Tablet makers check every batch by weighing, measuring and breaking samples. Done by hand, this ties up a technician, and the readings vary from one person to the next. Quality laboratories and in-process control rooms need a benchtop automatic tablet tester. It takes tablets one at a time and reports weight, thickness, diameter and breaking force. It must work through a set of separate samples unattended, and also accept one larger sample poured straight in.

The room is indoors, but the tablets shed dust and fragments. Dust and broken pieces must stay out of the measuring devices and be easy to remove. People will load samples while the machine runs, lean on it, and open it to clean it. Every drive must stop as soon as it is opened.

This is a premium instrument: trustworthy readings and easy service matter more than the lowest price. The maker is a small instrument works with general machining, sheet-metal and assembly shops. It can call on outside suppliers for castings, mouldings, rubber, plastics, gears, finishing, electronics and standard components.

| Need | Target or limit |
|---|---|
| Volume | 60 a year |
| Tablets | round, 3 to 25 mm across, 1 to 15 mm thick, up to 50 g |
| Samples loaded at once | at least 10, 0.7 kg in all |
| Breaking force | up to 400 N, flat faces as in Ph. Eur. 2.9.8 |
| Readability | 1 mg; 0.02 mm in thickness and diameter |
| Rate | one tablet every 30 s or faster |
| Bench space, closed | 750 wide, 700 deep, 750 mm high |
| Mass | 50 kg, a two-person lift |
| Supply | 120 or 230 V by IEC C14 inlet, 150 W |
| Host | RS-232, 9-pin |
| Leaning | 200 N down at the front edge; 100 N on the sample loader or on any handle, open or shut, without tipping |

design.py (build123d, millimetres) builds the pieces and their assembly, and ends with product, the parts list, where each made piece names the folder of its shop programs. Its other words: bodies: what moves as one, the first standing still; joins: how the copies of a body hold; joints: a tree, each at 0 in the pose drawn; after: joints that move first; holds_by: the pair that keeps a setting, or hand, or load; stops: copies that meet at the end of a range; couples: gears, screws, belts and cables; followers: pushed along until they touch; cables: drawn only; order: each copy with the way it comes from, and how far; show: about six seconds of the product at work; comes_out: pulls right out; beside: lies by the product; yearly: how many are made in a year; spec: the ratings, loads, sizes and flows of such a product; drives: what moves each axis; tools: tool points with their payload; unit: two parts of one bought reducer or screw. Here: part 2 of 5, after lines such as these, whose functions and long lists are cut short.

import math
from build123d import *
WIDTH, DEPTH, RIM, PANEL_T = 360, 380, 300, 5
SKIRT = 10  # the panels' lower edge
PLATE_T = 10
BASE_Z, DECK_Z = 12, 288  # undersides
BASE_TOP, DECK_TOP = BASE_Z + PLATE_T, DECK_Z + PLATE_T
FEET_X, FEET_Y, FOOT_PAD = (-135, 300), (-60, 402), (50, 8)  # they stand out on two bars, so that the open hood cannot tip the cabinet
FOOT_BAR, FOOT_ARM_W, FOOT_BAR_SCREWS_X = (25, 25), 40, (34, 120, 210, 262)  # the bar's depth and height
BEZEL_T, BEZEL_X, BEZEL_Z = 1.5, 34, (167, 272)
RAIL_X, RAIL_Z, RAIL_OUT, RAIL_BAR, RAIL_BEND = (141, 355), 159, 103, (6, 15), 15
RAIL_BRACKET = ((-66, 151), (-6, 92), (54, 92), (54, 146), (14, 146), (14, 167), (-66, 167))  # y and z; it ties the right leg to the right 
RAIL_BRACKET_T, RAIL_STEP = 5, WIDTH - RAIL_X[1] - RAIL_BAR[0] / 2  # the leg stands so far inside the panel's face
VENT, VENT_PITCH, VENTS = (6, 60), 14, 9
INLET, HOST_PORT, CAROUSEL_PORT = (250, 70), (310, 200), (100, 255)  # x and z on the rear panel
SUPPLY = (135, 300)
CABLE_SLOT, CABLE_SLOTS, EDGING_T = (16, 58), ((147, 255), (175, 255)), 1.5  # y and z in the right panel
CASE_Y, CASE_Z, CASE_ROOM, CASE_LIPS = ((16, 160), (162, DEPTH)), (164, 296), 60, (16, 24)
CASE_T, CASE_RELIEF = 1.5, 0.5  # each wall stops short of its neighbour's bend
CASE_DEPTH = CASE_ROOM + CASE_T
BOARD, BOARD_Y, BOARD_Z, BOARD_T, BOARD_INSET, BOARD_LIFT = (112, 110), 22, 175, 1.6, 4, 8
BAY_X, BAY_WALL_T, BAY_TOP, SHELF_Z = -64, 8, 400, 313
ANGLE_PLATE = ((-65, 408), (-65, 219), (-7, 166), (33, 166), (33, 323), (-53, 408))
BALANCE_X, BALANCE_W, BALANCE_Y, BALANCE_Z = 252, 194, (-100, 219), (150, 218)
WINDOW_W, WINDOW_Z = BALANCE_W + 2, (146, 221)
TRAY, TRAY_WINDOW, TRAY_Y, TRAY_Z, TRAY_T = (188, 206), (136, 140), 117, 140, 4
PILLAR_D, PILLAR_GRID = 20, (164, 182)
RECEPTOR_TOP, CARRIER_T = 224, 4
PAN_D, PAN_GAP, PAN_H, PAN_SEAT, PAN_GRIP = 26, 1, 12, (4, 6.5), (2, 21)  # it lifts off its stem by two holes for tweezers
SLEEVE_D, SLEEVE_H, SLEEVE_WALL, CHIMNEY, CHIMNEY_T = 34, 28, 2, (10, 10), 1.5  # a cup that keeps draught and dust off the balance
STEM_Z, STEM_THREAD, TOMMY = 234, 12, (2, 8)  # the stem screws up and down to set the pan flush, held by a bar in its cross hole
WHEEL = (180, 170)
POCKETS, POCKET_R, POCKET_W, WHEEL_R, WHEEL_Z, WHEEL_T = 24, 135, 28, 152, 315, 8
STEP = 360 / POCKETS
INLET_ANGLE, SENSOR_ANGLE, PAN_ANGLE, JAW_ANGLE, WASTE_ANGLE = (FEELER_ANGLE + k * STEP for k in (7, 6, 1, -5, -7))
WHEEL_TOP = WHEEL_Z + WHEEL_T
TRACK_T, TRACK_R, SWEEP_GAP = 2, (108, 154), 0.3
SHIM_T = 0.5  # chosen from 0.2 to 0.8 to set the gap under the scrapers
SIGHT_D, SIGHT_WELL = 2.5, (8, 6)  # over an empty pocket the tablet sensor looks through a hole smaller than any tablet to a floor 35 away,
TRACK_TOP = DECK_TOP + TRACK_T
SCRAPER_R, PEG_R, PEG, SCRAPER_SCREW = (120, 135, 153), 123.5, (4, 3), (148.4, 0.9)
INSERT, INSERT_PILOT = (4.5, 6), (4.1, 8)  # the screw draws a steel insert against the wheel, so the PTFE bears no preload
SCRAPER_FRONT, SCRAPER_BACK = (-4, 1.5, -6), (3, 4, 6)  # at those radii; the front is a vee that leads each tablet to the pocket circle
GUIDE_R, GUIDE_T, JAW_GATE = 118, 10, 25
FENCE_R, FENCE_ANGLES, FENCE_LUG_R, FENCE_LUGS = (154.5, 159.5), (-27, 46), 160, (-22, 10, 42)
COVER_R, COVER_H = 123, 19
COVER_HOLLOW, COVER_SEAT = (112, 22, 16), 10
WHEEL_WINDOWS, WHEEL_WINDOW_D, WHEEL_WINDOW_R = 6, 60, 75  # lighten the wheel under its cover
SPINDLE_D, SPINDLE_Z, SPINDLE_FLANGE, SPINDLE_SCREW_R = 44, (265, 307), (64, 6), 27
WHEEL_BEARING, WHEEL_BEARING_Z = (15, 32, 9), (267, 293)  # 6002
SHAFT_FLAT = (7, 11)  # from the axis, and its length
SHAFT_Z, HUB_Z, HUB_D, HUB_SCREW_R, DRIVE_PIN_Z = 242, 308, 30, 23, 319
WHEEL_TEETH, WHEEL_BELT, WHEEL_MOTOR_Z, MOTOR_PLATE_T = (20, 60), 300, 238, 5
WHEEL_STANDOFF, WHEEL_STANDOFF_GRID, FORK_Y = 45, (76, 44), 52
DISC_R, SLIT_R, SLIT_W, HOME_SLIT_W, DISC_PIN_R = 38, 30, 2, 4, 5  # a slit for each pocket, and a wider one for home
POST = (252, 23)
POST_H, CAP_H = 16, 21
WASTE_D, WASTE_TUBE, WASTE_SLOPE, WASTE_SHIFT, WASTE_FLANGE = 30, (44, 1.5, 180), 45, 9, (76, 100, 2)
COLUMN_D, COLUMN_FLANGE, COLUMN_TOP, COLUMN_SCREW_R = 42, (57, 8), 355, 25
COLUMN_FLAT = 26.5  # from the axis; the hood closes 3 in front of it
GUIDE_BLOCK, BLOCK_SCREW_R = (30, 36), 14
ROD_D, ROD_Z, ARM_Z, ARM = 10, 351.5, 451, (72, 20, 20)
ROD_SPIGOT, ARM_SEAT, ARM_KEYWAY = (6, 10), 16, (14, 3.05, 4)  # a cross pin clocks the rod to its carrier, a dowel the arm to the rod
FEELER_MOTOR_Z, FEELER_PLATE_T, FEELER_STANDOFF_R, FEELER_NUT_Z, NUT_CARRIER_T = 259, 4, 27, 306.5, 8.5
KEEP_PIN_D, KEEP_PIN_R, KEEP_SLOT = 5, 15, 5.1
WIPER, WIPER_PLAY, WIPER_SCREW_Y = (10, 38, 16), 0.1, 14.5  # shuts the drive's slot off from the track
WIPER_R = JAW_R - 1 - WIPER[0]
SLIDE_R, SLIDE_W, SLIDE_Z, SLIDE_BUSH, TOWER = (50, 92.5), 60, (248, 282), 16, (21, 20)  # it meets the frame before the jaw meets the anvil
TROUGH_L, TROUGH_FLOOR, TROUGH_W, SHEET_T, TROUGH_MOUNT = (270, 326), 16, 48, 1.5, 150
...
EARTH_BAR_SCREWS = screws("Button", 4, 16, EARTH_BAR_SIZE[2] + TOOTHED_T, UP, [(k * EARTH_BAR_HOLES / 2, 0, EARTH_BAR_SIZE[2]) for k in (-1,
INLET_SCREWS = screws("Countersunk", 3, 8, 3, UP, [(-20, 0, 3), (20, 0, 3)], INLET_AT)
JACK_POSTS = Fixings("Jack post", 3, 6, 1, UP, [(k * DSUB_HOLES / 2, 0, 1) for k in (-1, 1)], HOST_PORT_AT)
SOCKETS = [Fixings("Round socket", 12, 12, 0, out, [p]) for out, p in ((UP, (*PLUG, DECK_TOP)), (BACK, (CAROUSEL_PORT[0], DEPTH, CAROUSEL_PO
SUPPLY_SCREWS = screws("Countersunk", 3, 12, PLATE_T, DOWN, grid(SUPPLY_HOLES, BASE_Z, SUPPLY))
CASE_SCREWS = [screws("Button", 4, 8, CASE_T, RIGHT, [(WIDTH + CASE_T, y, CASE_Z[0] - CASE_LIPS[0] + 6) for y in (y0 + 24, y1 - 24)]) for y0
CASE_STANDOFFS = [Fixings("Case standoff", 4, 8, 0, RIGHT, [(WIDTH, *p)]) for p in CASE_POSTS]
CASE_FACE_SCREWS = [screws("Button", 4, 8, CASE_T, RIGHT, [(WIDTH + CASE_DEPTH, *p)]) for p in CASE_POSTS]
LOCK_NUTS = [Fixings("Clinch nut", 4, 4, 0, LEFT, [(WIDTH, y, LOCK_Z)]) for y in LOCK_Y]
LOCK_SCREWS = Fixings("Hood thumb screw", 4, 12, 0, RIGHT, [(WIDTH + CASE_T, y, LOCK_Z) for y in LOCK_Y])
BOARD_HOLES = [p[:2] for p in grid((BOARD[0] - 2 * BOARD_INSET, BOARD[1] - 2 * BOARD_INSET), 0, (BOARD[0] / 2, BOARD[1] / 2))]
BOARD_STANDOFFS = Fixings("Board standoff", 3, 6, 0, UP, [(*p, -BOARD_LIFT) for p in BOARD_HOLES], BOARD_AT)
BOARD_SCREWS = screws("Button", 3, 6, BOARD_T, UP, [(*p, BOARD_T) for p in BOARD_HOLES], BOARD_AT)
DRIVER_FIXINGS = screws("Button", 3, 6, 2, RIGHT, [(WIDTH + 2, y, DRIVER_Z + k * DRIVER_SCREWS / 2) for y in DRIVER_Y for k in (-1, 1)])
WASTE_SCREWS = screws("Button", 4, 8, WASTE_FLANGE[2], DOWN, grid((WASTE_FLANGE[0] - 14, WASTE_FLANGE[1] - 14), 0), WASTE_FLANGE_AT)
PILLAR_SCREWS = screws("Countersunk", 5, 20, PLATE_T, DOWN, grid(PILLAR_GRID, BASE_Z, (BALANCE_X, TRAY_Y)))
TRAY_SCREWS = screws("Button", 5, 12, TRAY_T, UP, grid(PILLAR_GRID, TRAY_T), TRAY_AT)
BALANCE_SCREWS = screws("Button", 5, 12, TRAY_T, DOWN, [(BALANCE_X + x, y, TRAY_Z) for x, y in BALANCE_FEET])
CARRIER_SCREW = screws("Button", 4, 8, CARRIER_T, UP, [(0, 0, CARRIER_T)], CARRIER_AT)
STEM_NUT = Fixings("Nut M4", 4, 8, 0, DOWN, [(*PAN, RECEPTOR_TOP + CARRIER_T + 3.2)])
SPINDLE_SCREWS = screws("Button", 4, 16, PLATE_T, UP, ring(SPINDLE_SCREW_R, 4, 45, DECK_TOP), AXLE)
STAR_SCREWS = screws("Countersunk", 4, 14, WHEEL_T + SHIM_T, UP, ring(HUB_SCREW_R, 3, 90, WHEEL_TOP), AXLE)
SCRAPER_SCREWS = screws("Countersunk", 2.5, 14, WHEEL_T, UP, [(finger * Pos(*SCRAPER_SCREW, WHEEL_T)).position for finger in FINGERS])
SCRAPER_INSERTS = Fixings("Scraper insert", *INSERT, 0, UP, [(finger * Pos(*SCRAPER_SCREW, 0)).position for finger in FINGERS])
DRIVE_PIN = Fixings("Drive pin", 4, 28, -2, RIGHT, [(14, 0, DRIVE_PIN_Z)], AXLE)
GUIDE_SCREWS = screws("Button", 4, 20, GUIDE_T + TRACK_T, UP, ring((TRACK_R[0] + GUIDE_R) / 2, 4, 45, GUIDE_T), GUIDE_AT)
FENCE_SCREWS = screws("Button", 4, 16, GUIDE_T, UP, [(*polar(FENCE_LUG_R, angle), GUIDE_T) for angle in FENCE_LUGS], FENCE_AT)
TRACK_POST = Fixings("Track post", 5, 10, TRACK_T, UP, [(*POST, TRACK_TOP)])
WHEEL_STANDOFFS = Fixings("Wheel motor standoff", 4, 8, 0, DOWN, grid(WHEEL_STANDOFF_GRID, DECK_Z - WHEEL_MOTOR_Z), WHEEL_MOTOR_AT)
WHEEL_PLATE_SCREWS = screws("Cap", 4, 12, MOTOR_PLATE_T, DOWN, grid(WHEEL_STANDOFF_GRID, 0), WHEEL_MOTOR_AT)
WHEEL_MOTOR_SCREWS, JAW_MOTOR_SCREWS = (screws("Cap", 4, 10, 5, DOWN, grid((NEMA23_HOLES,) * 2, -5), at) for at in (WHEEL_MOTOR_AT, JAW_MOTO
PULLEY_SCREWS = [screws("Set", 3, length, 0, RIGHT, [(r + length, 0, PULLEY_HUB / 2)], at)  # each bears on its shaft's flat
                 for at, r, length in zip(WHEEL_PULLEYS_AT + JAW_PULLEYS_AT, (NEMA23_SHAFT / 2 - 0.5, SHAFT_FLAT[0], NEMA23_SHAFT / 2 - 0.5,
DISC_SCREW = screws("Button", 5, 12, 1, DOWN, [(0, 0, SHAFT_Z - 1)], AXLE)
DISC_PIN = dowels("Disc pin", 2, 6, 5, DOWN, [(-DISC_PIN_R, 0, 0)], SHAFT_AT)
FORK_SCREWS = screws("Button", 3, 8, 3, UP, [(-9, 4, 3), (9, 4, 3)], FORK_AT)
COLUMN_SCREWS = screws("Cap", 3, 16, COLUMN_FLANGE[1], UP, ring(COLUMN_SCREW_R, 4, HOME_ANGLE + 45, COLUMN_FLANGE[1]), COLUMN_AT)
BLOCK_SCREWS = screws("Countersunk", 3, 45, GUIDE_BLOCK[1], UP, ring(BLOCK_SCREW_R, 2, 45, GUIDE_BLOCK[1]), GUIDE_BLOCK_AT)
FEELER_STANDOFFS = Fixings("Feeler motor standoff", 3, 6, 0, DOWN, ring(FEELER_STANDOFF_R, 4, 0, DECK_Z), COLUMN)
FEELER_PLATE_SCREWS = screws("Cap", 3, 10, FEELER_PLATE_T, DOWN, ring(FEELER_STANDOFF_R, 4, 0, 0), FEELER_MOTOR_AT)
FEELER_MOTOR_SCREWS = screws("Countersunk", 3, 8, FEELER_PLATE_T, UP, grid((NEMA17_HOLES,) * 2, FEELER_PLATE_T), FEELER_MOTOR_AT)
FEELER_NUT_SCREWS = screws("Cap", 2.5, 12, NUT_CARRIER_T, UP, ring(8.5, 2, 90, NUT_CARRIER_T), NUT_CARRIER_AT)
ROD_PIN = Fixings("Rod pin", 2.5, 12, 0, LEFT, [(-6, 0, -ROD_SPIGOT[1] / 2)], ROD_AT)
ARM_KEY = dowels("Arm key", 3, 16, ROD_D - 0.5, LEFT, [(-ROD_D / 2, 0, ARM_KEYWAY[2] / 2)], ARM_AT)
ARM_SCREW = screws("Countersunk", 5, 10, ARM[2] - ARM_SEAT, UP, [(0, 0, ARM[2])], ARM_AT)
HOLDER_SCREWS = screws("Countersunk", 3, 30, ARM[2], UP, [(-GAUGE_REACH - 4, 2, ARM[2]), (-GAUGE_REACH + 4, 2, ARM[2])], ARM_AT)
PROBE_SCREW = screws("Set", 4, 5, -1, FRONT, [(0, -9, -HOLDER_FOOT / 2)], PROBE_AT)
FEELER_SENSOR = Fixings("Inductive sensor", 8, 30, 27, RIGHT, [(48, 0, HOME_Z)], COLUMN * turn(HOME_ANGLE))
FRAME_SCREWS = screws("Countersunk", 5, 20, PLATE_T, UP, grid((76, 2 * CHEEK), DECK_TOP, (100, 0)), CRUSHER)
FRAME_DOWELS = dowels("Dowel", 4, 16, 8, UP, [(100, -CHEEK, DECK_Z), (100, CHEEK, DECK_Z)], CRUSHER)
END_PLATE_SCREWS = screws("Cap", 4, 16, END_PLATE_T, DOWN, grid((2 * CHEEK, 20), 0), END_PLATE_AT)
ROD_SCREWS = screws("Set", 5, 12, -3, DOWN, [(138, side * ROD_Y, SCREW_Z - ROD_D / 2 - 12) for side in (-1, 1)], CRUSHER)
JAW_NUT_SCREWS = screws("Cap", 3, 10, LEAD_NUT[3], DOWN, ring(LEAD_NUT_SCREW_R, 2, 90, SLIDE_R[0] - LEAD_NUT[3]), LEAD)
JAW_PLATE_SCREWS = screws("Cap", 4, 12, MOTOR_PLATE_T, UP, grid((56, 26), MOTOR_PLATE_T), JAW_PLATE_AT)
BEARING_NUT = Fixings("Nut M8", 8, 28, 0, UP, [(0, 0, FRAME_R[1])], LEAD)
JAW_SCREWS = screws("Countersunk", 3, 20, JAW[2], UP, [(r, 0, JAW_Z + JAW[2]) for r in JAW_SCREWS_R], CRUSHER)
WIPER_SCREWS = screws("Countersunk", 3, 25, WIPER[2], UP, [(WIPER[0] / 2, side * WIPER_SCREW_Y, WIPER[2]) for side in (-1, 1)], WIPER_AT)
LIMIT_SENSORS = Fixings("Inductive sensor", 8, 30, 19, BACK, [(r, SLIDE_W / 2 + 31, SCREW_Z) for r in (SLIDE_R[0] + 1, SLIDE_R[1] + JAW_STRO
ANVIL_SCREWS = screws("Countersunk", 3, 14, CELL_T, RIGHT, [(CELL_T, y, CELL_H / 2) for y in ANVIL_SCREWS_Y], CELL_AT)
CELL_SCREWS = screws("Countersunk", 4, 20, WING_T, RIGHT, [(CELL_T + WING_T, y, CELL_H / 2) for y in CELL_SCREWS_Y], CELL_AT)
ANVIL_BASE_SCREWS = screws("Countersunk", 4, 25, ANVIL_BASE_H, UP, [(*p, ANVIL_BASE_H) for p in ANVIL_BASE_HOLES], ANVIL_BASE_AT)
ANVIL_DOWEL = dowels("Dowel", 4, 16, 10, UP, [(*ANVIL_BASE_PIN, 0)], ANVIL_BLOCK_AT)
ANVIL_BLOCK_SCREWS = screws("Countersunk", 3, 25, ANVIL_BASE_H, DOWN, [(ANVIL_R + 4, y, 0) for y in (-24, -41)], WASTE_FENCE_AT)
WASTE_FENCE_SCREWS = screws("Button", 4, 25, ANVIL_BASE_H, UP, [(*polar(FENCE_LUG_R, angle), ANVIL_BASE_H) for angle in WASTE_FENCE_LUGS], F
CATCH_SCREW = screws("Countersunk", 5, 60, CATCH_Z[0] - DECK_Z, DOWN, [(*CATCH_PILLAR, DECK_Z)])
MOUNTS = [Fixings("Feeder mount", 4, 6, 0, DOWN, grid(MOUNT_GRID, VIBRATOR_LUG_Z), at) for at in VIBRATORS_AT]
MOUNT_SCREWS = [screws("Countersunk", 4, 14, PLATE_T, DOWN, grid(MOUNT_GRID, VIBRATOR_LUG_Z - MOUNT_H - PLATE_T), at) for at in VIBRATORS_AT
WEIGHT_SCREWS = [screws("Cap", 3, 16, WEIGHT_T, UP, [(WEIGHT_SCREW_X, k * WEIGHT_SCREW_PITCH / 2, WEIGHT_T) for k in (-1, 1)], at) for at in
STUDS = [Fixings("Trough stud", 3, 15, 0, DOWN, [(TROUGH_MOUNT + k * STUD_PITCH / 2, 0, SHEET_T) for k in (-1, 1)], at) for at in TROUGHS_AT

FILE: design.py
STUD_NUTS = [Fixings("Lock nut M3", 3, 8, 0, DOWN, [(TROUGH_MOUNT + k * STUD_PITCH / 2, 0, -8) for k in (-1, 1)], at) for at in TROUGHS_AT]
GUARD_BAR_SCREWS, SLIDE_BLOCK_SCREWS, SWITCH_POST_SCREWS = (
    screws("Countersunk", 4, 20, PLATE_T, FRONT, [(x, -PLATE_T, t / 2) for x in along], at)
    for at, along, t in ((GUARD_BAR_AT, (44, 174), PLATE_T), (SLIDE_BLOCK_AT, (30, 56), PLATE_T), (SWITCH_POST_AT, (6, 18), SWITCH_POST_SIZE[2])))
SPLASH_SCREW, BRACKET_SCREW = (Fixings("Deck thumb screw", 4, 35, SHOULDER_H, BACK, [(x, SHOULDER_H, t / 2)], at) for at, x, t in ((SPLASH_AT, -9, SPLASH_T), (BRACKET_AT, sum(BRACKET_DOWELS_X) / 2, BRACKET_T)))
SPLASH_DOWEL = dowels("Dowel", 4, 16, 8, BACK, [(15, 0, SPLASH_T / 2)], SPLASH_AT)
BRACKET_DOWELS = dowels("Dowel", 4, 16, 8, BACK, [(x, 0, BRACKET_T / 2) for x in BRACKET_DOWELS_X], BRACKET_AT)
GUARD_SCREWS = screws("Button", 4, 10, SHEET_T, FRONT, [(x, -SHEET_T, -10) for x in (30, 110, 190)], GUARD_AT)
DROP_SLIDE_SCREWS = screws("Countersunk", 4, 25, PLATE_T, UP, [(43, 12, PLATE_T), (53, 42, PLATE_T)], SLIDE_BLOCK_AT)
SLIDE_CHEEK_SCREWS = screws("Button", 3, 12, SHEET_T, DOWN, [(22, 7, 0), (36, 26, 0)], SLIDE_CHEEK_AT)
SENSOR_ARM_SCREWS = screws("Button", 4, 16, SENSOR_ARM_T, UP, [(x, -(DROP_SLIDE[1] + PLATE_T) / 2, SENSOR_ARM_T) for x in (36, 47)], SENSOR_ARM_AT)
DROP_SENSOR = Fixings("Optical sensor", 8, 30, DROP_SENSOR_Z + 30 - DECK_TOP - SLIDE_BLOCK_H - SENSOR_ARM_T, UP, [(*DROP_SPOT, DROP_SENSOR_Z + 30)])  # stops the feeder as a tablet leaves
FLAP_SCREW = Fixings("Flap thumb screw", 4, 12, FLAP_STRIP[1] + FLAP_T, DOWN, [(sum(FLAP_Y) / 2, 0, 0)], FLAP_STRIP_AT)
SWITCH_PLATE_SCREWS = screws("Countersunk", 4, 20, PLATE_T, FRONT, [(x, -PLATE_T, SWITCH_PLATE_SIZE[2] / 2) for x in (-8, 8)], SWITCH_PLATE_AT)
POST_HEAD = screws("Button", 4, 6, 0, UP, [(SWITCH_POST_SIZE[0] / 2, POST_HEAD_H, SWITCH_POST_SIZE[2])], SWITCH_POST_AT)
SWITCH_SEATS = [(k * SWITCH_HOLES[0] / 2, SWITCH_HOLES[1], SWITCH_GRIP) for k in (-1, 1)]
SWITCH_SCREWS = screws("Button", 4, 12, SWITCH_GRIP, UP, SWITCH_SEATS, SWITCH_AT)
TABLET_SENSOR = Fixings("Optical sensor", 8, 30, 5, UP, [(*SENSOR, WHEEL_TOP + 34)])

# Hood and carousel
WASHED = HOOD_T + WASHER_T
FIXED_LEAF_SCREWS, MOVING_LEAF_SCREWS = (
    screws("Countersunk", 6, 20, HINGE_LEAF + between, LEFT, [point(at, side * HINGE_HOLES / 2, k * HINGE_HOLES / 2, HINGE_LEAF) for at in HINGES_AT for k in (-1, 1)])
    for side, between in ((-1, HINGE_SPACER_T), (1, HOOD_T)))
HINGE_BAR_SCREWS = screws("Button", 4, 12, WASHED, LEFT, [(HOOD_X[0] - WASHER_T, y, HINGE_Z + HINGE_HOLES / 2) for y in HINGE_BAR_SCREWS_Y])
CHEEK_BAR_SCREWS = [screws("Countersunk", 4, 16, HINGE_CHEEK_T, out, [(HOOD_X[0] + HOOD_T + HINGE_BAR_T / 2, y, z) for z in HINGE_CHEEK_SCREWS_Z])
                    for out, y in ((FRONT, HOOD_Y[0] + HOOD_T), (BACK, HOOD_Y[1] - HOOD_T))]
CHEEK_PANEL_SCREWS = [screws("Button", 4, 12, WASHED, out, [(x, y, z) for x, z in bolts])
                      for out, y, bolts in zip((FRONT, BACK), (HOOD_Y[0] - WASHER_T, HOOD_Y[1] + WASHER_T), HINGE_CHEEK_BOLTS)]
STOP_SCREWS = screws("Countersunk", 5, 16, BAY_WALL_T, RIGHT, [(BAY_WALL_T, z, PLATE_T / 2) for z in (-28, -8)], STOP_AT)
NECK_SCREW = screws("Set", 4, 5, -1, BACK, [(0, NECK[0] / 2 + 5, FUNNEL_FOOT_T + 3.5)], FUNNEL_AT)  # keeps the funnel on while the hood is open
HANDLE_SCREWS = screws("Button", 4, 12, WASHED, LEFT, [(HOOD_X[1] - WASHED, y, HANDLE_Z) for y in HANDLE_Y])
FUNNEL_SCREWS = screws("Button", 4, 16, WASHED, DOWN, [(-41, -8, -WASHED), (-41, 8, -WASHED)], FUNNEL_AT)
CHUTE_FIXINGS = screws("Cap", 4, 12, SHEET_T + HOOD_T, FRONT, [(x, CHUTE[1] / 2 - SHEET_T, z) for x, z in CHUTE_SCREWS], CHUTE_AT)
CHUTE_NUTS = Fixings("Nut M4", 4, 8, 0, BACK, [(x, CHUTE[1] / 2 + WASHED, z) for x, z in CHUTE_SCREWS], CHUTE_AT)
MAGNET_SCREWS = screws("Button", 4, 20, SWITCH_GRIP + HOOD_T, UP, SWITCH_SEATS, SWITCH_MAGNET_AT)
MAGNET_NUTS = Fixings("Lock nut M4", 4, 8, 0, DOWN, [(x, y, -WASHED) for x, y, _ in SWITCH_SEATS], SWITCH_MAGNET_AT)
DROP_SCREWS = screws("Button", 4, 16, HOOD_T + DROP_FLANGE_T, DOWN, [(*polar(DROP_SCREW_R, DROP_HEADING + a), 0) for a in (90, 180, 270)], DROP_FLANGE_AT)
PILLAR_HOOD_SCREWS = screws("Button", 5, 16, WASHED, DOWN, [(*CAROUSEL_PILLAR, HOOD_TOP - WASHED)])
PILLAR_BASE_SCREWS = screws("Countersunk", 5, 20, PLATE_T, UP, [(*CAROUSEL_PILLAR, CAROUSEL_Z + PLATE_T)])
COLLAR_SCREWS = screws("Countersunk", 4, 16, PLATE_T, UP, [(*polar(DROP_SCREW_R, DROP_ANGLE + a, DROP), CAROUSEL_Z + PLATE_T) for a in (150, 210)])
HANDLE_WASHERS, FUNNEL_WASHERS, CHUTE_WASHERS, PILLAR_WASHER, HINGE_BAR_WASHERS = (
    washers(fixings) for fixings in (HANDLE_SCREWS, FUNNEL_SCREWS, CHUTE_NUTS, PILLAR_HOOD_SCREWS, HINGE_BAR_SCREWS))
MAGNET_WASHERS, CHEEK_WASHERS = washers(MAGNET_NUTS), [washers(fixings) for fixings in CHEEK_PANEL_SCREWS]
CENTRE_SCREW = screws("Countersunk", 5, 20, PLATE_T, DOWN, [(0, 0, 0)], CAROUSEL_BASE_AT)
BASE_KEY, LID_KEY = (dowels("Key pin", 3, 10, 5, out, [(CENTRE_KEY_R, 0, z)], TURRET) for out, z in ((DOWN, CAROUSEL_Z + PLATE_T), (UP, LID_Z)))
INDEX_PINS = dowels("Index pin", 8, GEAR_T, GEAR_T, DOWN, [*ring(INDEX_R[0], CUPS, DROP_ANGLE, 0), (*polar(INDEX_R[1], DROP_ANGLE + 180), 0)], GEAR_AT)
CUP_PLATE_SCREWS = screws("Button", 4, 16, CUP_PLATE_T, UP, ring(45, 3, 0, CUP_PLATE_T), CUP_PLATE_AT)
INDEX_SENSORS = Fixings("Inductive sensor", 8, 30, 30 - PLATE_T + 0.5, DOWN, [(*polar(r, DROP_ANGLE + 180), PLATE_T - 30.5) for r in INDEX_R], CAROUSEL_BASE_AT)
GEAR_MOTOR_SCREWS = screws("Countersunk", 3, 8, BOX_WALL, UP, [(*p, BOX_WALL) for p in GEARBOX_HOLES], GEAR_MOTOR_AT)
PINION_SCREW = screws("Set", 3, 5, -1, RIGHT, [(7.5, 0, 5.5)], PINION_AT)
CAP_SCREWS = screws("Countersunk", 4, 40, PINION_CAP_H + PLATE_T, UP, [(-9.5, -33, PINION_CAP_H), (9.5, -33, PINION_CAP_H)], PINION_CAP_AT)
FLOOR_SCREWS = screws("Cap", 3, 10, BOX_FLOOR_T, DOWN, grid((59, 59), 0), BOX_FLOOR_AT)
BOX_SCREWS = [screws("Button", 3, 6, 0, out, [p], BOX_AT) for out, p in ((FRONT, (BOX_FRONT_SCREW[0], -BOX_SIDE / 2, BOX_FRONT_SCREW[1])), (UP, (*BOX_TOP_SCREW, BOX_H)))]
BRASS_SCREW = Fixings("Brass screw", 4, 6, 0, LEFT, [(-BOX_SIDE / 2, *BOX_SIDE_SCREW)], BOX_AT)
TONGUE_SCREW = screws("Set", 3, 6, 0, FRONT, [(TONGUE_SCREW_X, PINION_CAP_Y[0], CAROUSEL_Z + PLATE_T / 2)])
LEVER_STUD = Fixings("Lever stud", 6, 25, 19, UP, [(0, 0, 19)], LEVER_AT)

STAY_SCREW = Fixings("Stay thumb screw", 4, 25, STAY_T + STRAP_T, UP, [(0, 0, STRAP_T)], STRAP_AT)
STRIP_AT = BOX_FLOOR_AT * Pos(0, -8, BOX_FLOOR_T)
STRIP_SCREWS = screws("Button", 3, 8, 5, UP, [(-20, 0, 5), (20, 0, 5)], STRIP_AT)
RESISTOR_AT = BOX_FLOOR_AT * Pos(-8, -22, BOX_FLOOR_T)
RESISTOR_SCREW = screws("Button", 3, 6, 3, UP, [(0, 0, 3)], RESISTOR_AT)
GLANDS = Fixings("Cable gland", 12, 8, 0, BACK, [(side * GLAND_X, BOX_SIDE / 2, GLAND_Z) for side in (1, -1)], BOX_AT)
SENSOR_NUTS = [Fixings("Sensor nut", 8, 30, 0, sensors.out, [point(place, 0, 0, -sensors.grip) for place in sensors.places])
               for sensors in (FEELER_SENSOR, LIMIT_SENSORS, TABLET_SENSOR, INDEX_SENSORS, DROP_SENSOR)]
STRAP_SCREWS = screws("Button", 3, 12, STRAP_T + HOOD_T, DOWN, grid((42, 17), -HOOD_T - STRAP_T), BACKING_AT)


# Sketches and features that many pieces share
def outline(points, radius=0, plane=Plane.XY):
    with BuildSketch(plane) as sketch:
        Polygon(*points, align=None)
        if radius:
            fillet(sketch.vertices(), radius)
    return sketch.sketch


def span(x0, x1, y0, y1, radius=0, plane=Plane.XY):
    return outline([(x0, y0), (x1, y0), (x1, y1), (x0, y1)], radius, plane)


def half_section(*points):
    """The half section of a round piece, as radius and height."""
    return outline(points, plane=Plane.XZ)


def folded(points, t, radius, plane=Plane.YZ):
    """The section of a folded sheet that lies to the left of these points."""
    path = [Vector(*p) for p in points]
    ways = [(b - a).normalized() for a, b in zip(path, path[1:])]
    left = [Vector(-way.Y, way.X) for way in ways]
    other = [p + (a + b) * (t / (1 + a.dot(b))) for p, a, b in zip(path, [left[0], *left], [*left, left[-1]])]
    with BuildSketch(plane) as sketch:
        Polygon(*path, *other[::-1], align=None)
        for k in range(1, len(path) - 1):
            inner, outer = (other[k], path[k]) if ways[k - 1].cross(ways[k]).Z > 0 else (path[k], other[k])
            fillet(sketch.vertices().sort_by_distance(outer)[0], radius + t)
            fillet(sketch.vertices().sort_by_distance(inner)[0], radius)
    return sketch.sketch


def sink(places, *profile):
    """Cuts a round hole of this half section at each place."""
    with BuildPart() as cutter:
        revolve(half_section((0, profile[0][1]), *profile, *([(0, profile[-1][1])] if profile[-1][0] else [])), Axis.Z)
    with Locations(*places):
        add(cutter.part, mode=Mode.SUBTRACT)


def drilled(places, d, depth):
    sink(places, (d / 2, 0), (d / 2, -depth))


def bored(places, d, depth, lead=0.5):
    """A seat with a lead-in."""
    sink(places, (d / 2 + lead, 0), (d / 2, -lead), (d / 2, -depth))


def threaded(places, d, depth, start=0):
    """A blind thread, and the tap drill's hole under it."""
    core, end = (d - PITCH[d]) / 2, start + depth + 3 * PITCH[d]
    sink(places, (d / 2, -start), (d / 2, -start - depth), (core, -start - depth), (core, -end), (0, -end - 0.6 * core))


def within(at, fixings):
    return [at.inverse() * place for place in fixings.places]


def clearance(at, *sets, sunk=True):
    """Clearance holes for these fixings, in the piece that stands at this place."""
    for fixings in sets:
        r, head = CLEAR[fixings.d] / 2, 1.12 * fixings.d  # ISO 10642
        mouth = [(head, 0), (r, r - head)] if sunk and fixings.name.startswith("Countersunk") else [(r, 0)]
        sink(within(at, fixings), *mouth, (r, -fixings.grip))


def tapped(at, *sets, through=0):
    """Threads for these fixings: blind, or through a wall of this thickness."""
    for fixings in sets:
        if through:
            sink(within(at, fixings), (fixings.d / 2, -fixings.grip), (fixings.d / 2, -fixings.grip - through))
        else:
            threaded(within(at, fixings), fixings.d, fixings.length - fixings.grip + 2 * PITCH[fixings.d], fixings.grip)


def mouths(at, pins):
    return [place * Pos(0, 0, pins.grip) for place in within(at, pins)]


def seated(at, *sets, through=0, tight=0.02):
    """Reamed seats that grip these dowels: blind, or through a wall of this thickness."""
    for pins in sets:
        r, core, depth = (pins.d - tight) / 2, pins.d / 2 - 0.1, through or pins.grip + 1
        under = [] if through else [(core, -depth), (core, -depth - 2), (0, -depth - 2 - 0.6 * core)]
        sink(mouths(at, pins), (r + 0.3, 0), (r, -0.3), (r, -depth), *under)


def slipped(at, pins, d, depth):
    """The holes that go over these dowels' free ends."""
    bored([mouth * Rot(180, 0, 0) for mouth in mouths(at, pins)], d, depth, 0.3)


def cross_drilled(at, pins, tight=0):
    """A hole right through a round piece for each of these pins."""
    r = (pins.d - tight) / 2
    sink(within(at, pins), (r, pins.length + 1), (r, -pins.length - 1))


def stud_end(d, shoulder, length):
    """The half section of a threaded end, from its relief at the shoulder to its chamfered tip; a negative length points down."""
    way, root = math.copysign(1, length), d / 2 - 0.7 * PITCH[d]
    relief, tip = shoulder + way * (1.5 if d < 6 else 2), shoulder + length
    return [(root, shoulder), (root, relief), (d / 2, relief), (d / 2, tip - way * 0.6), (d / 2 - 0.6, tip), (0, tip)]


def gear_outline(teeth):
    """Involute teeth of 20 degrees, the first on +x."""
    pitch = MODULE * teeth / 2
    base, root, tip = pitch * cos(20), pitch - 1.25 * MODULE, pitch + MODULE
    involute = lambda r: math.tan(math.acos(base / r)) - math.acos(base / r)
    half = lambda r: math.degrees((math.pi * MODULE / 2 - BACKLASH) / (2 * pitch) + involute(pitch) - involute(max(r, base)))
    low, edges = max(root, base), []
    for k in range(teeth):
        flanks = [[polar(r, k * 360 / teeth + side * half(r)) for r in (root, low, (low + tip) / 2, tip)] for side in (-1, 1)]
        for flank in flanks:
            edges.append(Edge.make_three_point_arc(*flank[1:]))
            if low > root:
                edges.append(Edge.make_line(*flank[:2]))
        edges += [Edge.make_line(flanks[0][3], flanks[1][3]), Edge.make_line(flanks[1][0], polar(root, (k + 1) * 360 / teeth - half(root)))]
    return Face(Wire(edges))


def tube(d, wall, length, start=0, end=0):
    """A length of tube along z, its ends mitred about y."""
    with BuildPart() as piece:
        with BuildSketch(Plane.XY.offset(-d)):
            Circle(d / 2)
            Circle(d / 2 - wall, mode=Mode.SUBTRACT)
        extrude(amount=length + 2 * d)
        split(bisect_by=Plane((0, 0, 0), z_dir=(-sin(start), 0, cos(start))), keep=Keep.TOP)
        split(bisect_by=Plane((0, 0, length), z_dir=(-sin(end), 0, cos(end))), keep=Keep.BOTTOM)
    return piece.part


# Cabinet
def make_base_plate():
    with BuildPart() as plate:
        extrude(span(PANEL_T, WIDTH - PANEL_T, PANEL_T, DEPTH - PANEL_T, 1), PLATE_T)
        clearance(BASE_AT, PILLAR_SCREWS, SUPPLY_SCREWS)
        tapped(BASE_AT, EARTH_SCREWS[4], EARTH_BAR_SCREWS, through=PLATE_T)
        tapped(BASE_AT, FRONT_SCREWS, REAR_SCREWS, LEFT_SCREWS[0], RIGHT_SCREWS[0], *FOOT_BAR_SCREWS)
    return plate.part


def foot_bar(end, face):
    """A bar along the panel whose outer face is here, with an arm out to each of its two feet."""
    out, w = (-1, 1)[end], FOOT_ARM_W
    left, right = FEET_X[0] - w / 2, FEET_X[1] + w / 2
    far, tip = face + out * FOOT_BAR[0], FEET_Y[end] + out * w / 2
    plan = [(left, face), (left, tip), (left + w, tip), (left + w, far), (right - w, far), (right - w, tip), (right, tip), (right, face)]
    with BuildPart() as bar:
        extrude(outline(plan[::-out], 3), FOOT_BAR[1])
        clearance(BASE_AT, FOOT_BAR_SCREWS[end])
        threaded(within(BASE_AT, FEET), FEET.d, FEET.length + 1)
    return bar.part


def make_front_foot_bar():
    return foot_bar(0, 0)


def make_rear_foot_bar():
    return foot_bar(1, DEPTH)


def make_deck_blank():
    with BuildPart() as deck:
        extrude(span(PANEL_T, WIDTH - PANEL_T, PANEL_T, DEPTH - PANEL_T, 1), PLATE_T)
        with BuildSketch():
            with Locations(CRUSHER):
                add(span(SLIDE_R[0] - 3, WIPER_R - 0.5, -JAW_GATE / 2, JAW_GATE / 2, 1))  # way for the jaw's tower
            with Locations(WASTE):
                Circle(WASTE_D / 2 + 1)
            with Locations(COLUMN):
                Circle(COLUMN_D / 2 - 3)
        extrude(amount=PLATE_T, mode=Mode.SUBTRACT)
    return deck.part


def make_deck():
    with BuildPart() as deck:
        add(make_deck_blank())
        bored([aimed((*WHEEL, 0), DOWN)], SPINDLE_D, PLATE_T)
        bored([aimed((*PAN, 0), DOWN)], SLEEVE_D + 0.2, PLATE_T)
        for x, y, d in DECK_CABLE_HOLES:
            bored([(x, y, PLATE_T)], d, PLATE_T)
        drilled([(*SENSOR, PLATE_T)], *SIGHT_WELL)
        slipped(DECK_AT, FRAME_DOWELS, 4.02, PLATE_T)
        seated(DECK_AT, SPLASH_DOWEL, BRACKET_DOWELS, through=PLATE_T)
        clearance(DECK_AT, SPINDLE_SCREWS, FRAME_SCREWS, CATCH_SCREW, MOUNT_SCREWS[1], GUARD_BAR_SCREWS, SLIDE_BLOCK_SCREWS, SWITCH_POST_SCREWS, SWITCH_PLATE_SCREWS)
        tapped(DECK_AT, GUIDE_SCREWS, FENCE_SCREWS, EARTH_SCREWS[5], TRACK_POST, WHEEL_STANDOFFS, COLUMN_SCREWS, FEELER_STANDOFFS, SOCKETS[0], through=PLATE_T)
        tapped(DECK_AT, WIPER_SCREWS, ANVIL_BASE_SCREWS, WASTE_FENCE_SCREWS, SPLASH_SCREW, BRACKET_SCREW, through=PLATE_T)
        tapped(DECK_AT, FRONT_SCREWS, REAR_SCREWS, LEFT_SCREWS[1], RIGHT_SCREWS[1], *ANGLE_DECK_SCREWS)
    return deck.part


def make_front_panel():
    with BuildPart() as panel:
        extrude(span(0, WIDTH, SKIRT, RIM, 1), PANEL_T)
        extrude(span(BALANCE_X - WINDOW_W / 2, BALANCE_X + WINDOW_W / 2, *WINDOW_Z, 1), PANEL_T, mode=Mode.SUBTRACT)
        clearance(FRONT_PANEL_AT, FRONT_SCREWS, RAIL_SCREWS, EARTH_SCREWS[0], ANGLE_DECK_SCREWS[0], FOOT_BAR_SCREWS[0])
        tapped(FRONT_PANEL_AT, BEZEL_SCREWS, ANGLE_PANEL_SCREWS[0], through=PANEL_T)
    return panel.part


def make_rear_panel():
    with BuildPart() as panel:
        with BuildSketch():
            add(span(0, WIDTH, SKIRT, RIM, 1))
            with Locations(INLET):
                RectangleRounded(27.5, 47.5, 1, mode=Mode.SUBTRACT)  # IEC 60320 C14 inlet with switch
            with Locations(HOST_PORT):
                RectangleRounded(DSUB_BODY[0] + 0.5, DSUB_BODY[1] + 0.5, 2, mode=Mode.SUBTRACT)  # D-sub 9
            with Locations((SUPPLY[0], 70), (SUPPLY[0], 180)):
                with GridLocations(VENT_PITCH, 0, VENTS, 1):
                    SlotOverall(VENT[1], VENT[0], rotation=90, mode=Mode.SUBTRACT)
        extrude(amount=PANEL_T)
        clearance(REAR_PANEL_AT, REAR_SCREWS, EARTH_SCREWS[1], ANGLE_DECK_SCREWS[1], FOOT_BAR_SCREWS[1])
        tapped(REAR_PANEL_AT, INLET_SCREWS, JACK_POSTS, SOCKETS[1], ANGLE_PANEL_SCREWS[1], through=PANEL_T)
    return panel.part


def make_left_panel():
    with BuildPart() as panel:
        with BuildSketch():
            add(span(PANEL_T, DEPTH - PANEL_T, SKIRT, SHELF_Z, 1))
            with Locations((WASTE[1], WASTE_Z + 4)):
                RectangleRounded(WASTE_TUBE[0] + 6, 76, 12, mode=Mode.SUBTRACT)
        extrude(amount=PANEL_T)
        clearance(LEFT_PANEL_AT, *LEFT_SCREWS, EARTH_SCREWS[2])
        seated(LEFT_PANEL_AT, LEDGES[0], through=PANEL_T)
        tapped(LEFT_PANEL_AT, WASTE_SCREWS, through=PANEL_T)
    return panel.part


def cable_slot(beyond):
    with BuildSketch() as slot:
        RectangleRounded(CABLE_SLOT[0] + 2 * beyond, CABLE_SLOT[1] + 2 * beyond, 4 + beyond)
    return slot.sketch


def make_right_panel():
    with BuildPart() as panel:
        with BuildSketch():
            add(span(PANEL_T, DEPTH - PANEL_T, SKIRT, RIM, 1))
            with Locations(*CABLE_SLOTS):
                add(cable_slot(EDGING_T), mode=Mode.SUBTRACT)
        extrude(amount=PANEL_T)
        clearance(RIGHT_PANEL_AT, *RIGHT_SCREWS, EARTH_SCREWS[3])
        seated(RIGHT_PANEL_AT, LEDGES[1], through=PANEL_T)
        tapped(RIGHT_PANEL_AT, *CASE_SCREWS, *CASE_STANDOFFS, BOARD_STANDOFFS, DRIVER_FIXINGS, SIDE_HEADS, RAIL_PANEL_SCREWS, through=PANEL_T)
    return panel.part


def make_bezel():
    left, right = (BALANCE_X + side * (WINDOW_W / 2 + 1) - BEZEL_X for side in (-1, 1))
    lintel, top = WINDOW_Z[1] - BEZEL_Z[0], BEZEL_Z[1] - BEZEL_Z[0]
    with BuildPart() as bezel:
        extrude(outline([(0, 0), (left, 0), (left, lintel), (right, lintel), (right, top), (0, top)], 1), BEZEL_T)
        clearance(BEZEL_AT, BEZEL_SCREWS)
    return bezel.part


def angle_plate(at, end):
    with BuildPart() as plate:
        extrude(outline([(x, z - RIM) for x, z in ANGLE_PLATE], 3), PLATE_T)
        clearance(at, ANGLE_DECK_SCREWS[end], ANGLE_PANEL_SCREWS[end], ANGLE_SHELF_SCREWS[end], ANGLE_WALL_SCREWS[end])
    return plate.part


def make_front_angle_plate():
    return angle_plate(FRONT_ANGLE_AT, 0)


def make_rear_angle_plate():
    return angle_plate(REAR_ANGLE_AT, 1)


def make_bay_wall():
    with BuildPart() as wall:
        extrude(span(0, DEPTH, 0, BAY_TOP - SHELF_Z, 1), BAY_WALL_T)
        extrude(span(DUST_TRAY_Y - 2, DUST_TRAY_Y + DUST_TRAY[1] + 2, PLATE_T - 0.5, PLATE_T + DUST_TRAY[2] + 1, 1), BAY_WALL_T, mode=Mode.SUBTRACT)  # the dust tray draws out here
        extrude(span(HOOD_Y[0] + HOOD_T - 1.5, HOOD_Y[1] - HOOD_T + 1.5, HINGE_BAR_Z[0] - 1 - SHELF_Z, BAY_TOP, 1), BAY_WALL_T, mode=Mode.SUBTRACT)  # for the hood's hinge bar
        clearance(BAY_WALL_AT, SHELF_SCREWS, STOP_SCREWS)
        tapped(BAY_WALL_AT, FIXED_LEAF_SCREWS, through=BAY_WALL_T)
        tapped(BAY_WALL_AT, *ANGLE_WALL_SCREWS)
    return wall.part


def make_feeder_shelf():
    with BuildPart() as shelf:
        extrude(span(0, -BAY_X - BAY_WALL_T, 0, DEPTH, 1), PLATE_T)
        clearance(SHELF_AT, MOUNT_SCREWS[0])
        drilled([SHELF_AT.inverse() * MAGNET_AT * Pos(0, 0, MAGNET[1])], MAGNET[0] + 0.2, MAGNET[1])
        tapped(SHELF_AT, SHELF_SCREWS, *ANGLE_SHELF_SCREWS)
    return shelf.part

def make_guard_rail():
    t, width = RAIL_BAR[0], RAIL_X[1] - RAIL_X[0]
    path = [(-t / 2, 0), (-t / 2, -RAIL_OUT - t), (width + t / 2, -RAIL_OUT - t), (width + t / 2, 0)]
    with BuildPart() as rail:
        extrude(folded(path, t, RAIL_BEND - t / 2, Plane.XY), RAIL_BAR[1] / 2, both=True)
        tapped(RAIL_AT, RAIL_SCREWS)
        tapped(RAIL_AT, RAIL_LEG_SCREWS, through=RAIL_BAR[0])
    return rail.part


def make_rail_bracket():  # its pad fills the step between the panel's face and the leg
    with BuildPart() as bracket:
        extrude(outline(RAIL_BRACKET, 3), RAIL_BRACKET_T)
        extrude(span(RAIL_BRACKET[0][0] + 2, -1, RAIL_Z - 7, RAIL_Z + 7), -RAIL_STEP)
        clearance(RAIL_BRACKET_AT, RAIL_LEG_SCREWS, RAIL_PANEL_SCREWS)
    return bracket.part


def side_case(k):
    length, height, bend = CASE_Y[k][1] - CASE_Y[k][0], CASE_Z[1] - CASE_Z[0], 2 * CASE_T
    hat = [(height + CASE_LIPS[1], CASE_T), (height, CASE_T), (height, CASE_DEPTH), (0, CASE_DEPTH), (0, CASE_T), (-CASE_LIPS[0], CASE_T)]
    ends = [(length, 0.5), (length, CASE_DEPTH), (0, CASE_DEPTH), (0, 0.5)]
    with BuildPart() as case:
        extrude(folded(hat, CASE_T, CASE_T, Plane.YZ.offset(bend + CASE_RELIEF)), length - 2 * (bend + CASE_RELIEF))
        extrude(folded(ends, CASE_T, CASE_T, Plane.XZ.offset(-height + bend + CASE_RELIEF)), height - 2 * (bend + CASE_RELIEF))
        clearance(CASES_AT[k], CASE_SCREWS[k], CASE_FACE_SCREWS[k])
        drilled(within(CASES_AT[k], LOCK_NUTS[k]), 5.4, CASE_T)  # for the clinch nut
    return case.part


def make_controller_case():
    return side_case(0)


def make_driver_case():
    return side_case(1)


def make_controller_board():
    with BuildPart() as board:
        extrude(span(0, BOARD[0], 0, BOARD[1]), BOARD_T)
        drilled([(*p, BOARD_T) for p in BOARD_HOLES], 3.2, BOARD_T)
    return board.part


def make_waste_tube():
    return tube(*WASTE_TUBE, start=90 - WASTE_SLOPE)


def make_waste_flange():
    r, t = WASTE_TUBE[0] / 2 + 0.2, WASTE_FLANGE[2]
    with BuildPart() as flange:
        with BuildSketch():
            RectangleRounded(*WASTE_FLANGE[:2], 5)
            Ellipse(r, r / cos(WASTE_SLOPE) + t / 2 * tan(WASTE_SLOPE), mode=Mode.SUBTRACT)
        extrude(amount=t)
        clearance(WASTE_FLANGE_AT, WASTE_SCREWS)
    return flange.part


def make_bin_side():
    with BuildPart() as side:
        extrude(span(0, BIN[1], 0, BIN[2]), BIN_T)
        drilled([(42, BIN[2] - 18, BIN_T)], 18, BIN_T)  # finger hole
    return side.part


def make_bin_end():
    with BuildPart() as end:
        extrude(span(0, BIN[0] - 2 * BIN_T, 0, BIN[2] - BIN_T), BIN_T)
    return end.part


def make_bin_floor():
    with BuildPart() as floor:
        extrude(span(0, BIN[0] - 2 * BIN_T, 0, BIN[1]), BIN_T)
    return floor.part


# Weighing station
def pillar_section(d, height, bore=0):
    return half_section((bore / 2, 0), (d / 2 - 0.5, 0), (d / 2, 0.5), (d / 2, height - 0.5), (d / 2 - 0.5, height), (bore / 2, height))


def make_balance_pillar():
    with BuildPart() as pillar:
        revolve(pillar_section(PILLAR_D, TRAY_Z - BASE_TOP), Axis.Z)
        tapped(PILLARS_AT[0], PILLAR_SCREWS, TRAY_SCREWS)
    return pillar.part


def make_balance_tray():
    with BuildPart() as tray:
        with BuildSketch():
            RectangleRounded(*TRAY, 6)
            RectangleRounded(*TRAY_WINDOW, 12, mode=Mode.SUBTRACT)
        extrude(amount=TRAY_T)
        clearance(TRAY_AT, TRAY_SCREWS, BALANCE_SCREWS)
    return tray.part


def make_pan_carrier():
    reach = PAN[0] - BALANCE_X
    with BuildPart() as carrier:
        with BuildSketch():
            add(span(-8, reach + 7, -7, 7, 4))
            SlotCenterToCenter(3, CLEAR[4], mode=Mode.SUBTRACT)  # to centre the pan in its hole
        extrude(amount=CARRIER_T)
        drilled([(reach, 0, CARRIER_T)], 4, CARRIER_T)  # M4
    return carrier.part


def make_pan_stem():
    length, r = TRACK_TOP - PAN_H - STEM_Z, PAN_SEAT[0] / 2 - 0.025
    top = length + PAN_SEAT[1]
    with BuildPart() as stem:
        revolve(half_section(*stud_end(4, 0, -STEM_THREAD)[::-1], (3, 0), (3, length), (r, length), (r, top - 0.6), (r - 0.6, top), (0, top)), Axis.Z)
        drilled([aimed((3, 0, TOMMY[1]), RIGHT)], TOMMY[0], 6)
    return stem.part


def make_pan():
    with BuildPart() as pan:
        revolve(half_section((0, 0), (5, 0), (5, PAN_H - 6), (PAN_D / 2, PAN_H - 2), (PAN_D / 2, PAN_H), (0, PAN_H)), Axis.Z)
        drilled([aimed((0, 0, 0), DOWN)], PAN_SEAT[0], PAN_SEAT[1] + 1)
        drilled(ring(PAN_GRIP[1] / 2, 2, PAN_ANGLE, PAN_H), PAN_GRIP[0], PAN_H)
    return pan.part


def make_draught_sleeve():
    r, bore, t = SLEEVE_D / 2, CHIMNEY[0] / 2, SLEEVE_WALL
    with BuildPart() as sleeve:
        revolve(half_section((bore, 0), (r, 0), (r, SLEEVE_H), (r - t, SLEEVE_H), (r - t, t), (bore + CHIMNEY_T, t), (bore + CHIMNEY_T, CHIMNEY[1]), (bore, CHIMNEY[1])), Axis.Z)
    return sleeve.part


# Star wheel
def make_spindle_housing():
    r, seat, top = SPINDLE_D / 2, WHEEL_BEARING[1] / 2, SPINDLE_Z[1] - SPINDLE_Z[0]
    flange, lip = DECK_Z - SPINDLE_Z[0], WHEEL_BEARING_Z[0] - SPINDLE_Z[0]
    with BuildPart() as housing:
        revolve(half_section((seat - 2, 0), (r - 0.5, 0), (r, 0.5), (r, flange - SPINDLE_FLANGE[1]), (SPINDLE_FLANGE[0] / 2, flange - SPINDLE_FLANGE[1]),
                             (SPINDLE_FLANGE[0] / 2, flange), (r - 0.025, flange), (r - 0.025, top - 1), (r - 1, top),
                             (seat + 0.5, top), (seat, top - 1), (seat, lip), (seat - 2, lip)), Axis.Z)
        tapped(SPINDLE_AT, SPINDLE_SCREWS, through=SPINDLE_FLANGE[1])
    return housing.part


def make_bearing_spacer():
    with BuildPart() as spacer:
        revolve(pillar_section(WHEEL_BEARING[1] - 0.1, WHEEL_BEARING_Z[1] - WHEEL_BEARING_Z[0] - WHEEL_BEARING[2], 28), Axis.Z)
    return spacer.part


def make_wheel_shaft_blank():
    r, groove = WHEEL_BEARING[0] / 2, WHEEL_BEARING_Z[0] - SHAFT_Z
    collar, hub, top = WHEEL_BEARING_Z[1] + WHEEL_BEARING[2] - SHAFT_Z, HUB_Z - SHAFT_Z, WHEEL_TOP + 6 - SHAFT_Z
    with BuildPart() as shaft:
        revolve(half_section((0, 0), (r - 0.7, 0), (r, 0.7), (r, groove - 1.1), (7.15, groove - 1.1), (7.15, groove), (r, groove),  # DIN 471 groove
                             (r, collar), (9.5, collar), (10, collar + 0.5), (10, hub), (r - 0.015, hub), (r - 0.015, top - 0.7), (r - 0.7, top), (0, top)), Axis.Z)
        tapped(SHAFT_AT, DISC_SCREW)
    return shaft.part


def make_wheel_shaft():
    with BuildPart() as shaft:
        add(make_wheel_shaft_blank())
        with Locations((SHAFT_FLAT[0], 0, 0)):
            Box(2, 10, SHAFT_FLAT[1], align=AHEAD, mode=Mode.SUBTRACT)  # flat for the pulley's set screw
        drilled(within(SHAFT_AT, DRIVE_PIN), 4, HUB_D)
        seated(SHAFT_AT, DISC_PIN)
    return shaft.part


def make_wheel_hub():
    bore, spigot, flange, top = WHEEL_BEARING[0] / 2, HUB_D / 2 - 0.025, WHEEL_Z - SHIM_T - HUB_Z, WHEEL_TOP + 8 - HUB_Z
    with BuildPart() as hub:
        revolve(half_section((bore + 0.5, 0), (HUB_D - 0.5, 0), (HUB_D, 0.5), (HUB_D, flange), (spigot, flange), (spigot, top - 1), (spigot - 1, top), (bore, top), (bore, 0.5)), Axis.Z)
        tapped(HUB_AT, STAR_SCREWS, through=flange)
        drilled([place * Pos(0, 0, 2) for place in within(HUB_AT, DRIVE_PIN)], 4, HUB_D + 2)
    return hub.part


def make_wheel_shim():
    with BuildPart() as shim:
        with BuildSketch():
            Circle(HUB_D)
            Circle(HUB_D / 2 + 0.5, mode=Mode.SUBTRACT)
        extrude(amount=SHIM_T)
        clearance(SHIM_AT, STAR_SCREWS)
    return shim.part


def make_star_wheel_blank():
    with BuildPart() as wheel:
        with BuildSketch():
            Circle(WHEEL_R)
            with PolarLocations(POCKET_R + POCKET_W / 2, POCKETS):
                SlotCenterToCenter(POCKET_W, POCKET_W, mode=Mode.SUBTRACT)
            with PolarLocations(WHEEL_WINDOW_R, WHEEL_WINDOWS):
                Circle(WHEEL_WINDOW_D / 2, mode=Mode.SUBTRACT)
        extrude(amount=WHEEL_T)
    return wheel.part


def make_star_wheel():
    with BuildPart() as wheel:
        add(make_star_wheel_blank())
        bored([(0, 0, WHEEL_T)], HUB_D, WHEEL_T)
        drilled([aimed(p, DOWN) for p in ring(PEG_R, POCKETS, STEP / 2, 0)], PEG[0] + 0.1, PEG[1] + 1)  # for the scrapers' pegs
        clearance(STAR_AT, STAR_SCREWS, SCRAPER_SCREWS)
    return wheel.part


def make_scraper():
    front, back = ([(r - SCRAPER_R[0], y) for r, y in zip(SCRAPER_R, side)] for side in (SCRAPER_FRONT, SCRAPER_BACK))
    with BuildPart() as scraper:
        with BuildSketch() as blade:
            Polygon(*front, *back[::-1], align=None)
            fillet(blade.vertices().sort_by_distance(front[1])[0], 3.5)
            fillet(blade.vertices().group_by(Axis.X)[0] + blade.vertices().group_by(Axis.X)[-1], 0.5)
        extrude(amount=SCRAPER_H)
        with Locations((PEG_R - SCRAPER_R[0], 0, SCRAPER_H)):
            Cylinder(PEG[0] / 2, PEG[1], align=LOW)
        drilled(within(SCRAPERS_AT[0], SCRAPER_INSERTS)[:1], *INSERT_PILOT)
    return scraper.part


def make_wheel_cover_blank():
    with BuildPart() as cover:
        revolve(half_section((0, 0), (COVER_R - 5, 0), (COVER_R - 5, 3), (COVER_R, 3), (COVER_R, 7), (COVER_R - 3, COVER_H), (0, COVER_H)), Axis.Z)
    return cover.part


def make_wheel_cover():
    with BuildPart() as cover:
        add(make_wheel_cover_blank())
        with BuildSketch():
            Circle(COVER_HOLLOW[0])
            Circle(COVER_HOLLOW[1], mode=Mode.SUBTRACT)
        extrude(amount=COVER_HOLLOW[2], mode=Mode.SUBTRACT)
        bored([aimed((0, 0, 0), DOWN)], HUB_D + 0.1, COVER_SEAT)
    return cover.part


def make_track():
    post = Vector(*POST) - Vector(*WHEEL)
    with BuildPart() as track:
        with BuildSketch():
            Circle(TRACK_R[1])
            SlotCenterPoint(post * 0.9, post, 14)
            Circle(TRACK_R[0], mode=Mode.SUBTRACT)
            with Locations(turn(JAW_ANGLE)):
                add(span(0, WIPER_R + WIPER[0] + 0.15, -WIPER[1] / 2 - 0.15, WIPER[1] / 2 + 0.15), mode=Mode.SUBTRACT)
            with Locations(polar(POCKET_R, SENSOR_ANGLE)):
                Circle(SIGHT_D / 2, mode=Mode.SUBTRACT)
            with Locations(polar(POCKET_R, PAN_ANGLE)):
                Circle(PAN_D / 2 + PAN_GAP, mode=Mode.SUBTRACT)
            with Locations(polar(POCKET_R, WASTE_ANGLE)):
                Circle(WASTE_D / 2, mode=Mode.SUBTRACT)
        extrude(amount=TRACK_T)
        clearance(TRACK_AT, GUIDE_SCREWS, TRACK_POST)
    return track.part


def make_inner_guide():
    with BuildPart() as guide:
        with BuildSketch():
            Circle(GUIDE_R)
            Circle(TRACK_R[0], mode=Mode.SUBTRACT)
            add(span(0, WHEEL_R, -WIPER[1] / 2 - 0.15, WIPER[1] / 2 + 0.15), mode=Mode.SUBTRACT)
        extrude(amount=GUIDE_T)
        clearance(GUIDE_AT, GUIDE_SCREWS)
    return guide.part


def make_inlet_fence():  # keeps a rolling tablet on the track from the inlet to the pan
    with BuildPart() as fence:
        with BuildSketch():
            SlotArc(Edge.make_circle(sum(FENCE_R) / 2, start_angle=FENCE_ANGLES[0], end_angle=FENCE_ANGLES[1]), FENCE_R[1] - FENCE_R[0])
        extrude(amount=GUIDE_T, dir=UP)
        with Locations(*[polar(FENCE_LUG_R, angle) for angle in FENCE_LUGS]):
            Cylinder(5, GUIDE_T, align=LOW)
        clearance(FENCE_AT, FENCE_SCREWS)
    return fence.part


def make_track_post():
    with BuildPart() as post:
        revolve(half_section(*stud_end(5, 0, -TRACK_POST.length)[::-1], (4.5, 0), (4.5, POST_H), *stud_end(5, POST_H, 9)), Axis.Z)
    return post.part


def make_post_cap():
    with BuildPart() as cap:
        revolve(half_section((0, 0), (5, 0), (6.5, CAP_H - 5), (8, CAP_H - 5), (8, CAP_H - 1), (7, CAP_H), (0, CAP_H)), Axis.Z)
        threaded([aimed((0, 0, 0), DOWN)], 5, 11)
    return cap.part


def make_wheel_motor_plate():
    with BuildPart() as plate:
        with BuildSketch():
            add(span(-46, 46, FORK_Y - WHEEL_CENTRES, 33, 3))
            Circle(NEMA23_PILOT / 2 + 0.15, mode=Mode.SUBTRACT)
            with GridLocations(*WHEEL_STANDOFF_GRID, 2, 2):
                SlotCenterToCenter(4, CLEAR[4], rotation=90, mode=Mode.SUBTRACT)  # to tighten the belt
        extrude(amount=MOTOR_PLATE_T)
        tapped(WHEEL_MOTOR_AT, WHEEL_MOTOR_SCREWS, FORK_SCREWS, through=MOTOR_PLATE_T)
    return plate.part


def make_home_disc():
    with BuildPart() as disc:
        with BuildSketch():
            Circle(DISC_R)
            Circle(2.6, mode=Mode.SUBTRACT)
            with PolarLocations(0, POCKETS):
                add(span(SLIT_R, DISC_R + 1, -SLIT_W / 2, SLIT_W / 2), mode=Mode.SUBTRACT)
            add(span(-HOME_SLIT_W / 2, HOME_SLIT_W / 2, SLIT_R, DISC_R + 1), mode=Mode.SUBTRACT)
        extrude(amount=1)
        drilled(mouths(DISC_AT, DISC_PIN), DISC_PIN.d + 0.1, -1)
    return disc.part


# Thickness gauge
def make_gauge_column_blank():
    r, flange, top = COLUMN_D / 2, COLUMN_FLANGE[0] / 2, COLUMN_TOP - DECK_TOP
    with BuildPart() as column:
        revolve(half_section((r - 2.5, 0), (flange, 0), (flange, COLUMN_FLANGE[1] - 0.5), (flange - 0.5, COLUMN_FLANGE[1]), (r, COLUMN_FLANGE[1]), (r, top - 0.5), (r - 0.5, top),
                             (7.5, top), (7.05, top - 0.5), (7.05, top - 16), (r - 3, top - 16), (r - 3, 0.5)), Axis.Z)
    return column.part


def make_gauge_column():
    with BuildPart() as column:
        add(make_gauge_column_blank())
        extrude(span(-COLUMN_D, COLUMN_D, -COLUMN_D, -COLUMN_FLAT), COLUMN_FLANGE[1], mode=Mode.SUBTRACT)
        clearance(COLUMN_AT, COLUMN_SCREWS)
        tapped(COLUMN_AT, BLOCK_SCREWS)
        drilled([COLUMN_AT.inverse() * KEEP_PIN_AT * Pos(0, 0, COLUMN_TOP - FEELER_MOTOR_Z)], KEEP_PIN_D + 0.2, 17)  # steadies the guide pin
        tapped(COLUMN_AT, FEELER_SENSOR, through=6)
    return column.part


def make_guide_block():
    side, height = GUIDE_BLOCK
    with BuildPart() as block:
        extrude(span(-side / 2, side / 2, -side / 2, side / 2, 1.5), height)
        chamfer(block.faces().sort_by(Axis.Z)[-1].edges(), 0.7)
        bored([(0, 0, height)], 14, height)
        clearance(GUIDE_BLOCK_AT, BLOCK_SCREWS)
    return block.part


def make_feeler_motor_plate():
    with BuildPart() as plate:
        with BuildSketch():
            Circle(FEELER_STANDOFF_R + 5)
            Circle(NEMA17_PILOT / 2 + 0.15, mode=Mode.SUBTRACT)
        extrude(amount=FEELER_PLATE_T)
        clearance(FEELER_MOTOR_AT, FEELER_PLATE_SCREWS, FEELER_MOTOR_SCREWS)
        drilled([(-KEEP_PIN_R, 0, FEELER_PLATE_T)], KEEP_PIN_D + 0.03, FEELER_PLATE_T)
    return plate.part


def make_guide_pin():  # shut in between the motor and the guide block
    with BuildPart() as pin:
        revolve(pillar_section(KEEP_PIN_D, COLUMN_TOP - FEELER_MOTOR_Z - 0.5), Axis.Z)
    return pin.part


def make_nut_carrier_blank():
    top, seat, depth = ROD_Z - FEELER_NUT_Z, ROD_SPIGOT[0] / 2, ROD_SPIGOT[1] + 1
    with BuildPart() as carrier:
        revolve(half_section((0, 0), (17, 0), (17, NUT_CARRIER_T), (6, NUT_CARRIER_T), (6, top - 0.5), (5.5, top), (0, top)), Axis.Z)
        sink([aimed((0, 0, 0), DOWN)], (5.15, 0), (5.15, -2), (4.3, -2), (4.3, depth - top), (seat, depth - top), (seat, -top))  # room for the screw, then the rod's seat
    return carrier.part


def make_nut_carrier():
    with BuildPart() as carrier:
        add(make_nut_carrier_blank())
        with BuildSketch():
            with Locations((-KEEP_PIN_R - 2, 0)):
                SlotCenterToCenter(5, KEEP_SLOT)  # runs on the guide pin
        extrude(amount=NUT_CARRIER_T, mode=Mode.SUBTRACT)
        clearance(NUT_CARRIER_AT, FEELER_NUT_SCREWS)
        cross_drilled(NUT_CARRIER_AT, ROD_PIN)
    return carrier.part


def make_feeler_rod_blank():
    r, spigot, tip, top = ROD_D / 2 - 0.02, ROD_SPIGOT[0] / 2 - 0.01, -ROD_SPIGOT[1], ARM_Z + ARM_SEAT - ROD_Z
    with BuildPart() as rod:
        revolve(half_section((0, tip), (spigot - 0.5, tip), (spigot, tip + 0.5), (spigot, 0), (r - 0.4, 0), (r, 0.4), (r, top - 0.5), (r - 0.5, top), (0, top)), Axis.Z)
        tapped(ROD_AT, ARM_SCREW)
    return rod.part


def make_feeler_rod():
    with BuildPart() as rod:
        add(make_feeler_rod_blank())
        cross_drilled(ROD_AT, ROD_PIN)
        cross_drilled(ROD_AT, ARM_KEY, tight=0.02)
    return rod.part


def make_gauge_arm():
    length, width, height = ARM
    with BuildPart() as arm:
        extrude(span(width / 2 - length, width / 2, -width / 2, width / 2, 1.5), height)
        chamfer(arm.faces().sort_by(Axis.Z)[-1].edges(), 0.7)
        bored([aimed((0, 0, 0), DOWN)], ROD_D, ARM_SEAT)
        with BuildSketch():
            with Locations((-ARM_KEYWAY[0] / 2, 0)):
                SlotOverall(*ARM_KEYWAY[:2])
        extrude(amount=ARM_KEYWAY[2], mode=Mode.SUBTRACT)
        clearance(ARM_AT, ARM_SCREW, HOLDER_SCREWS)
    return arm.part
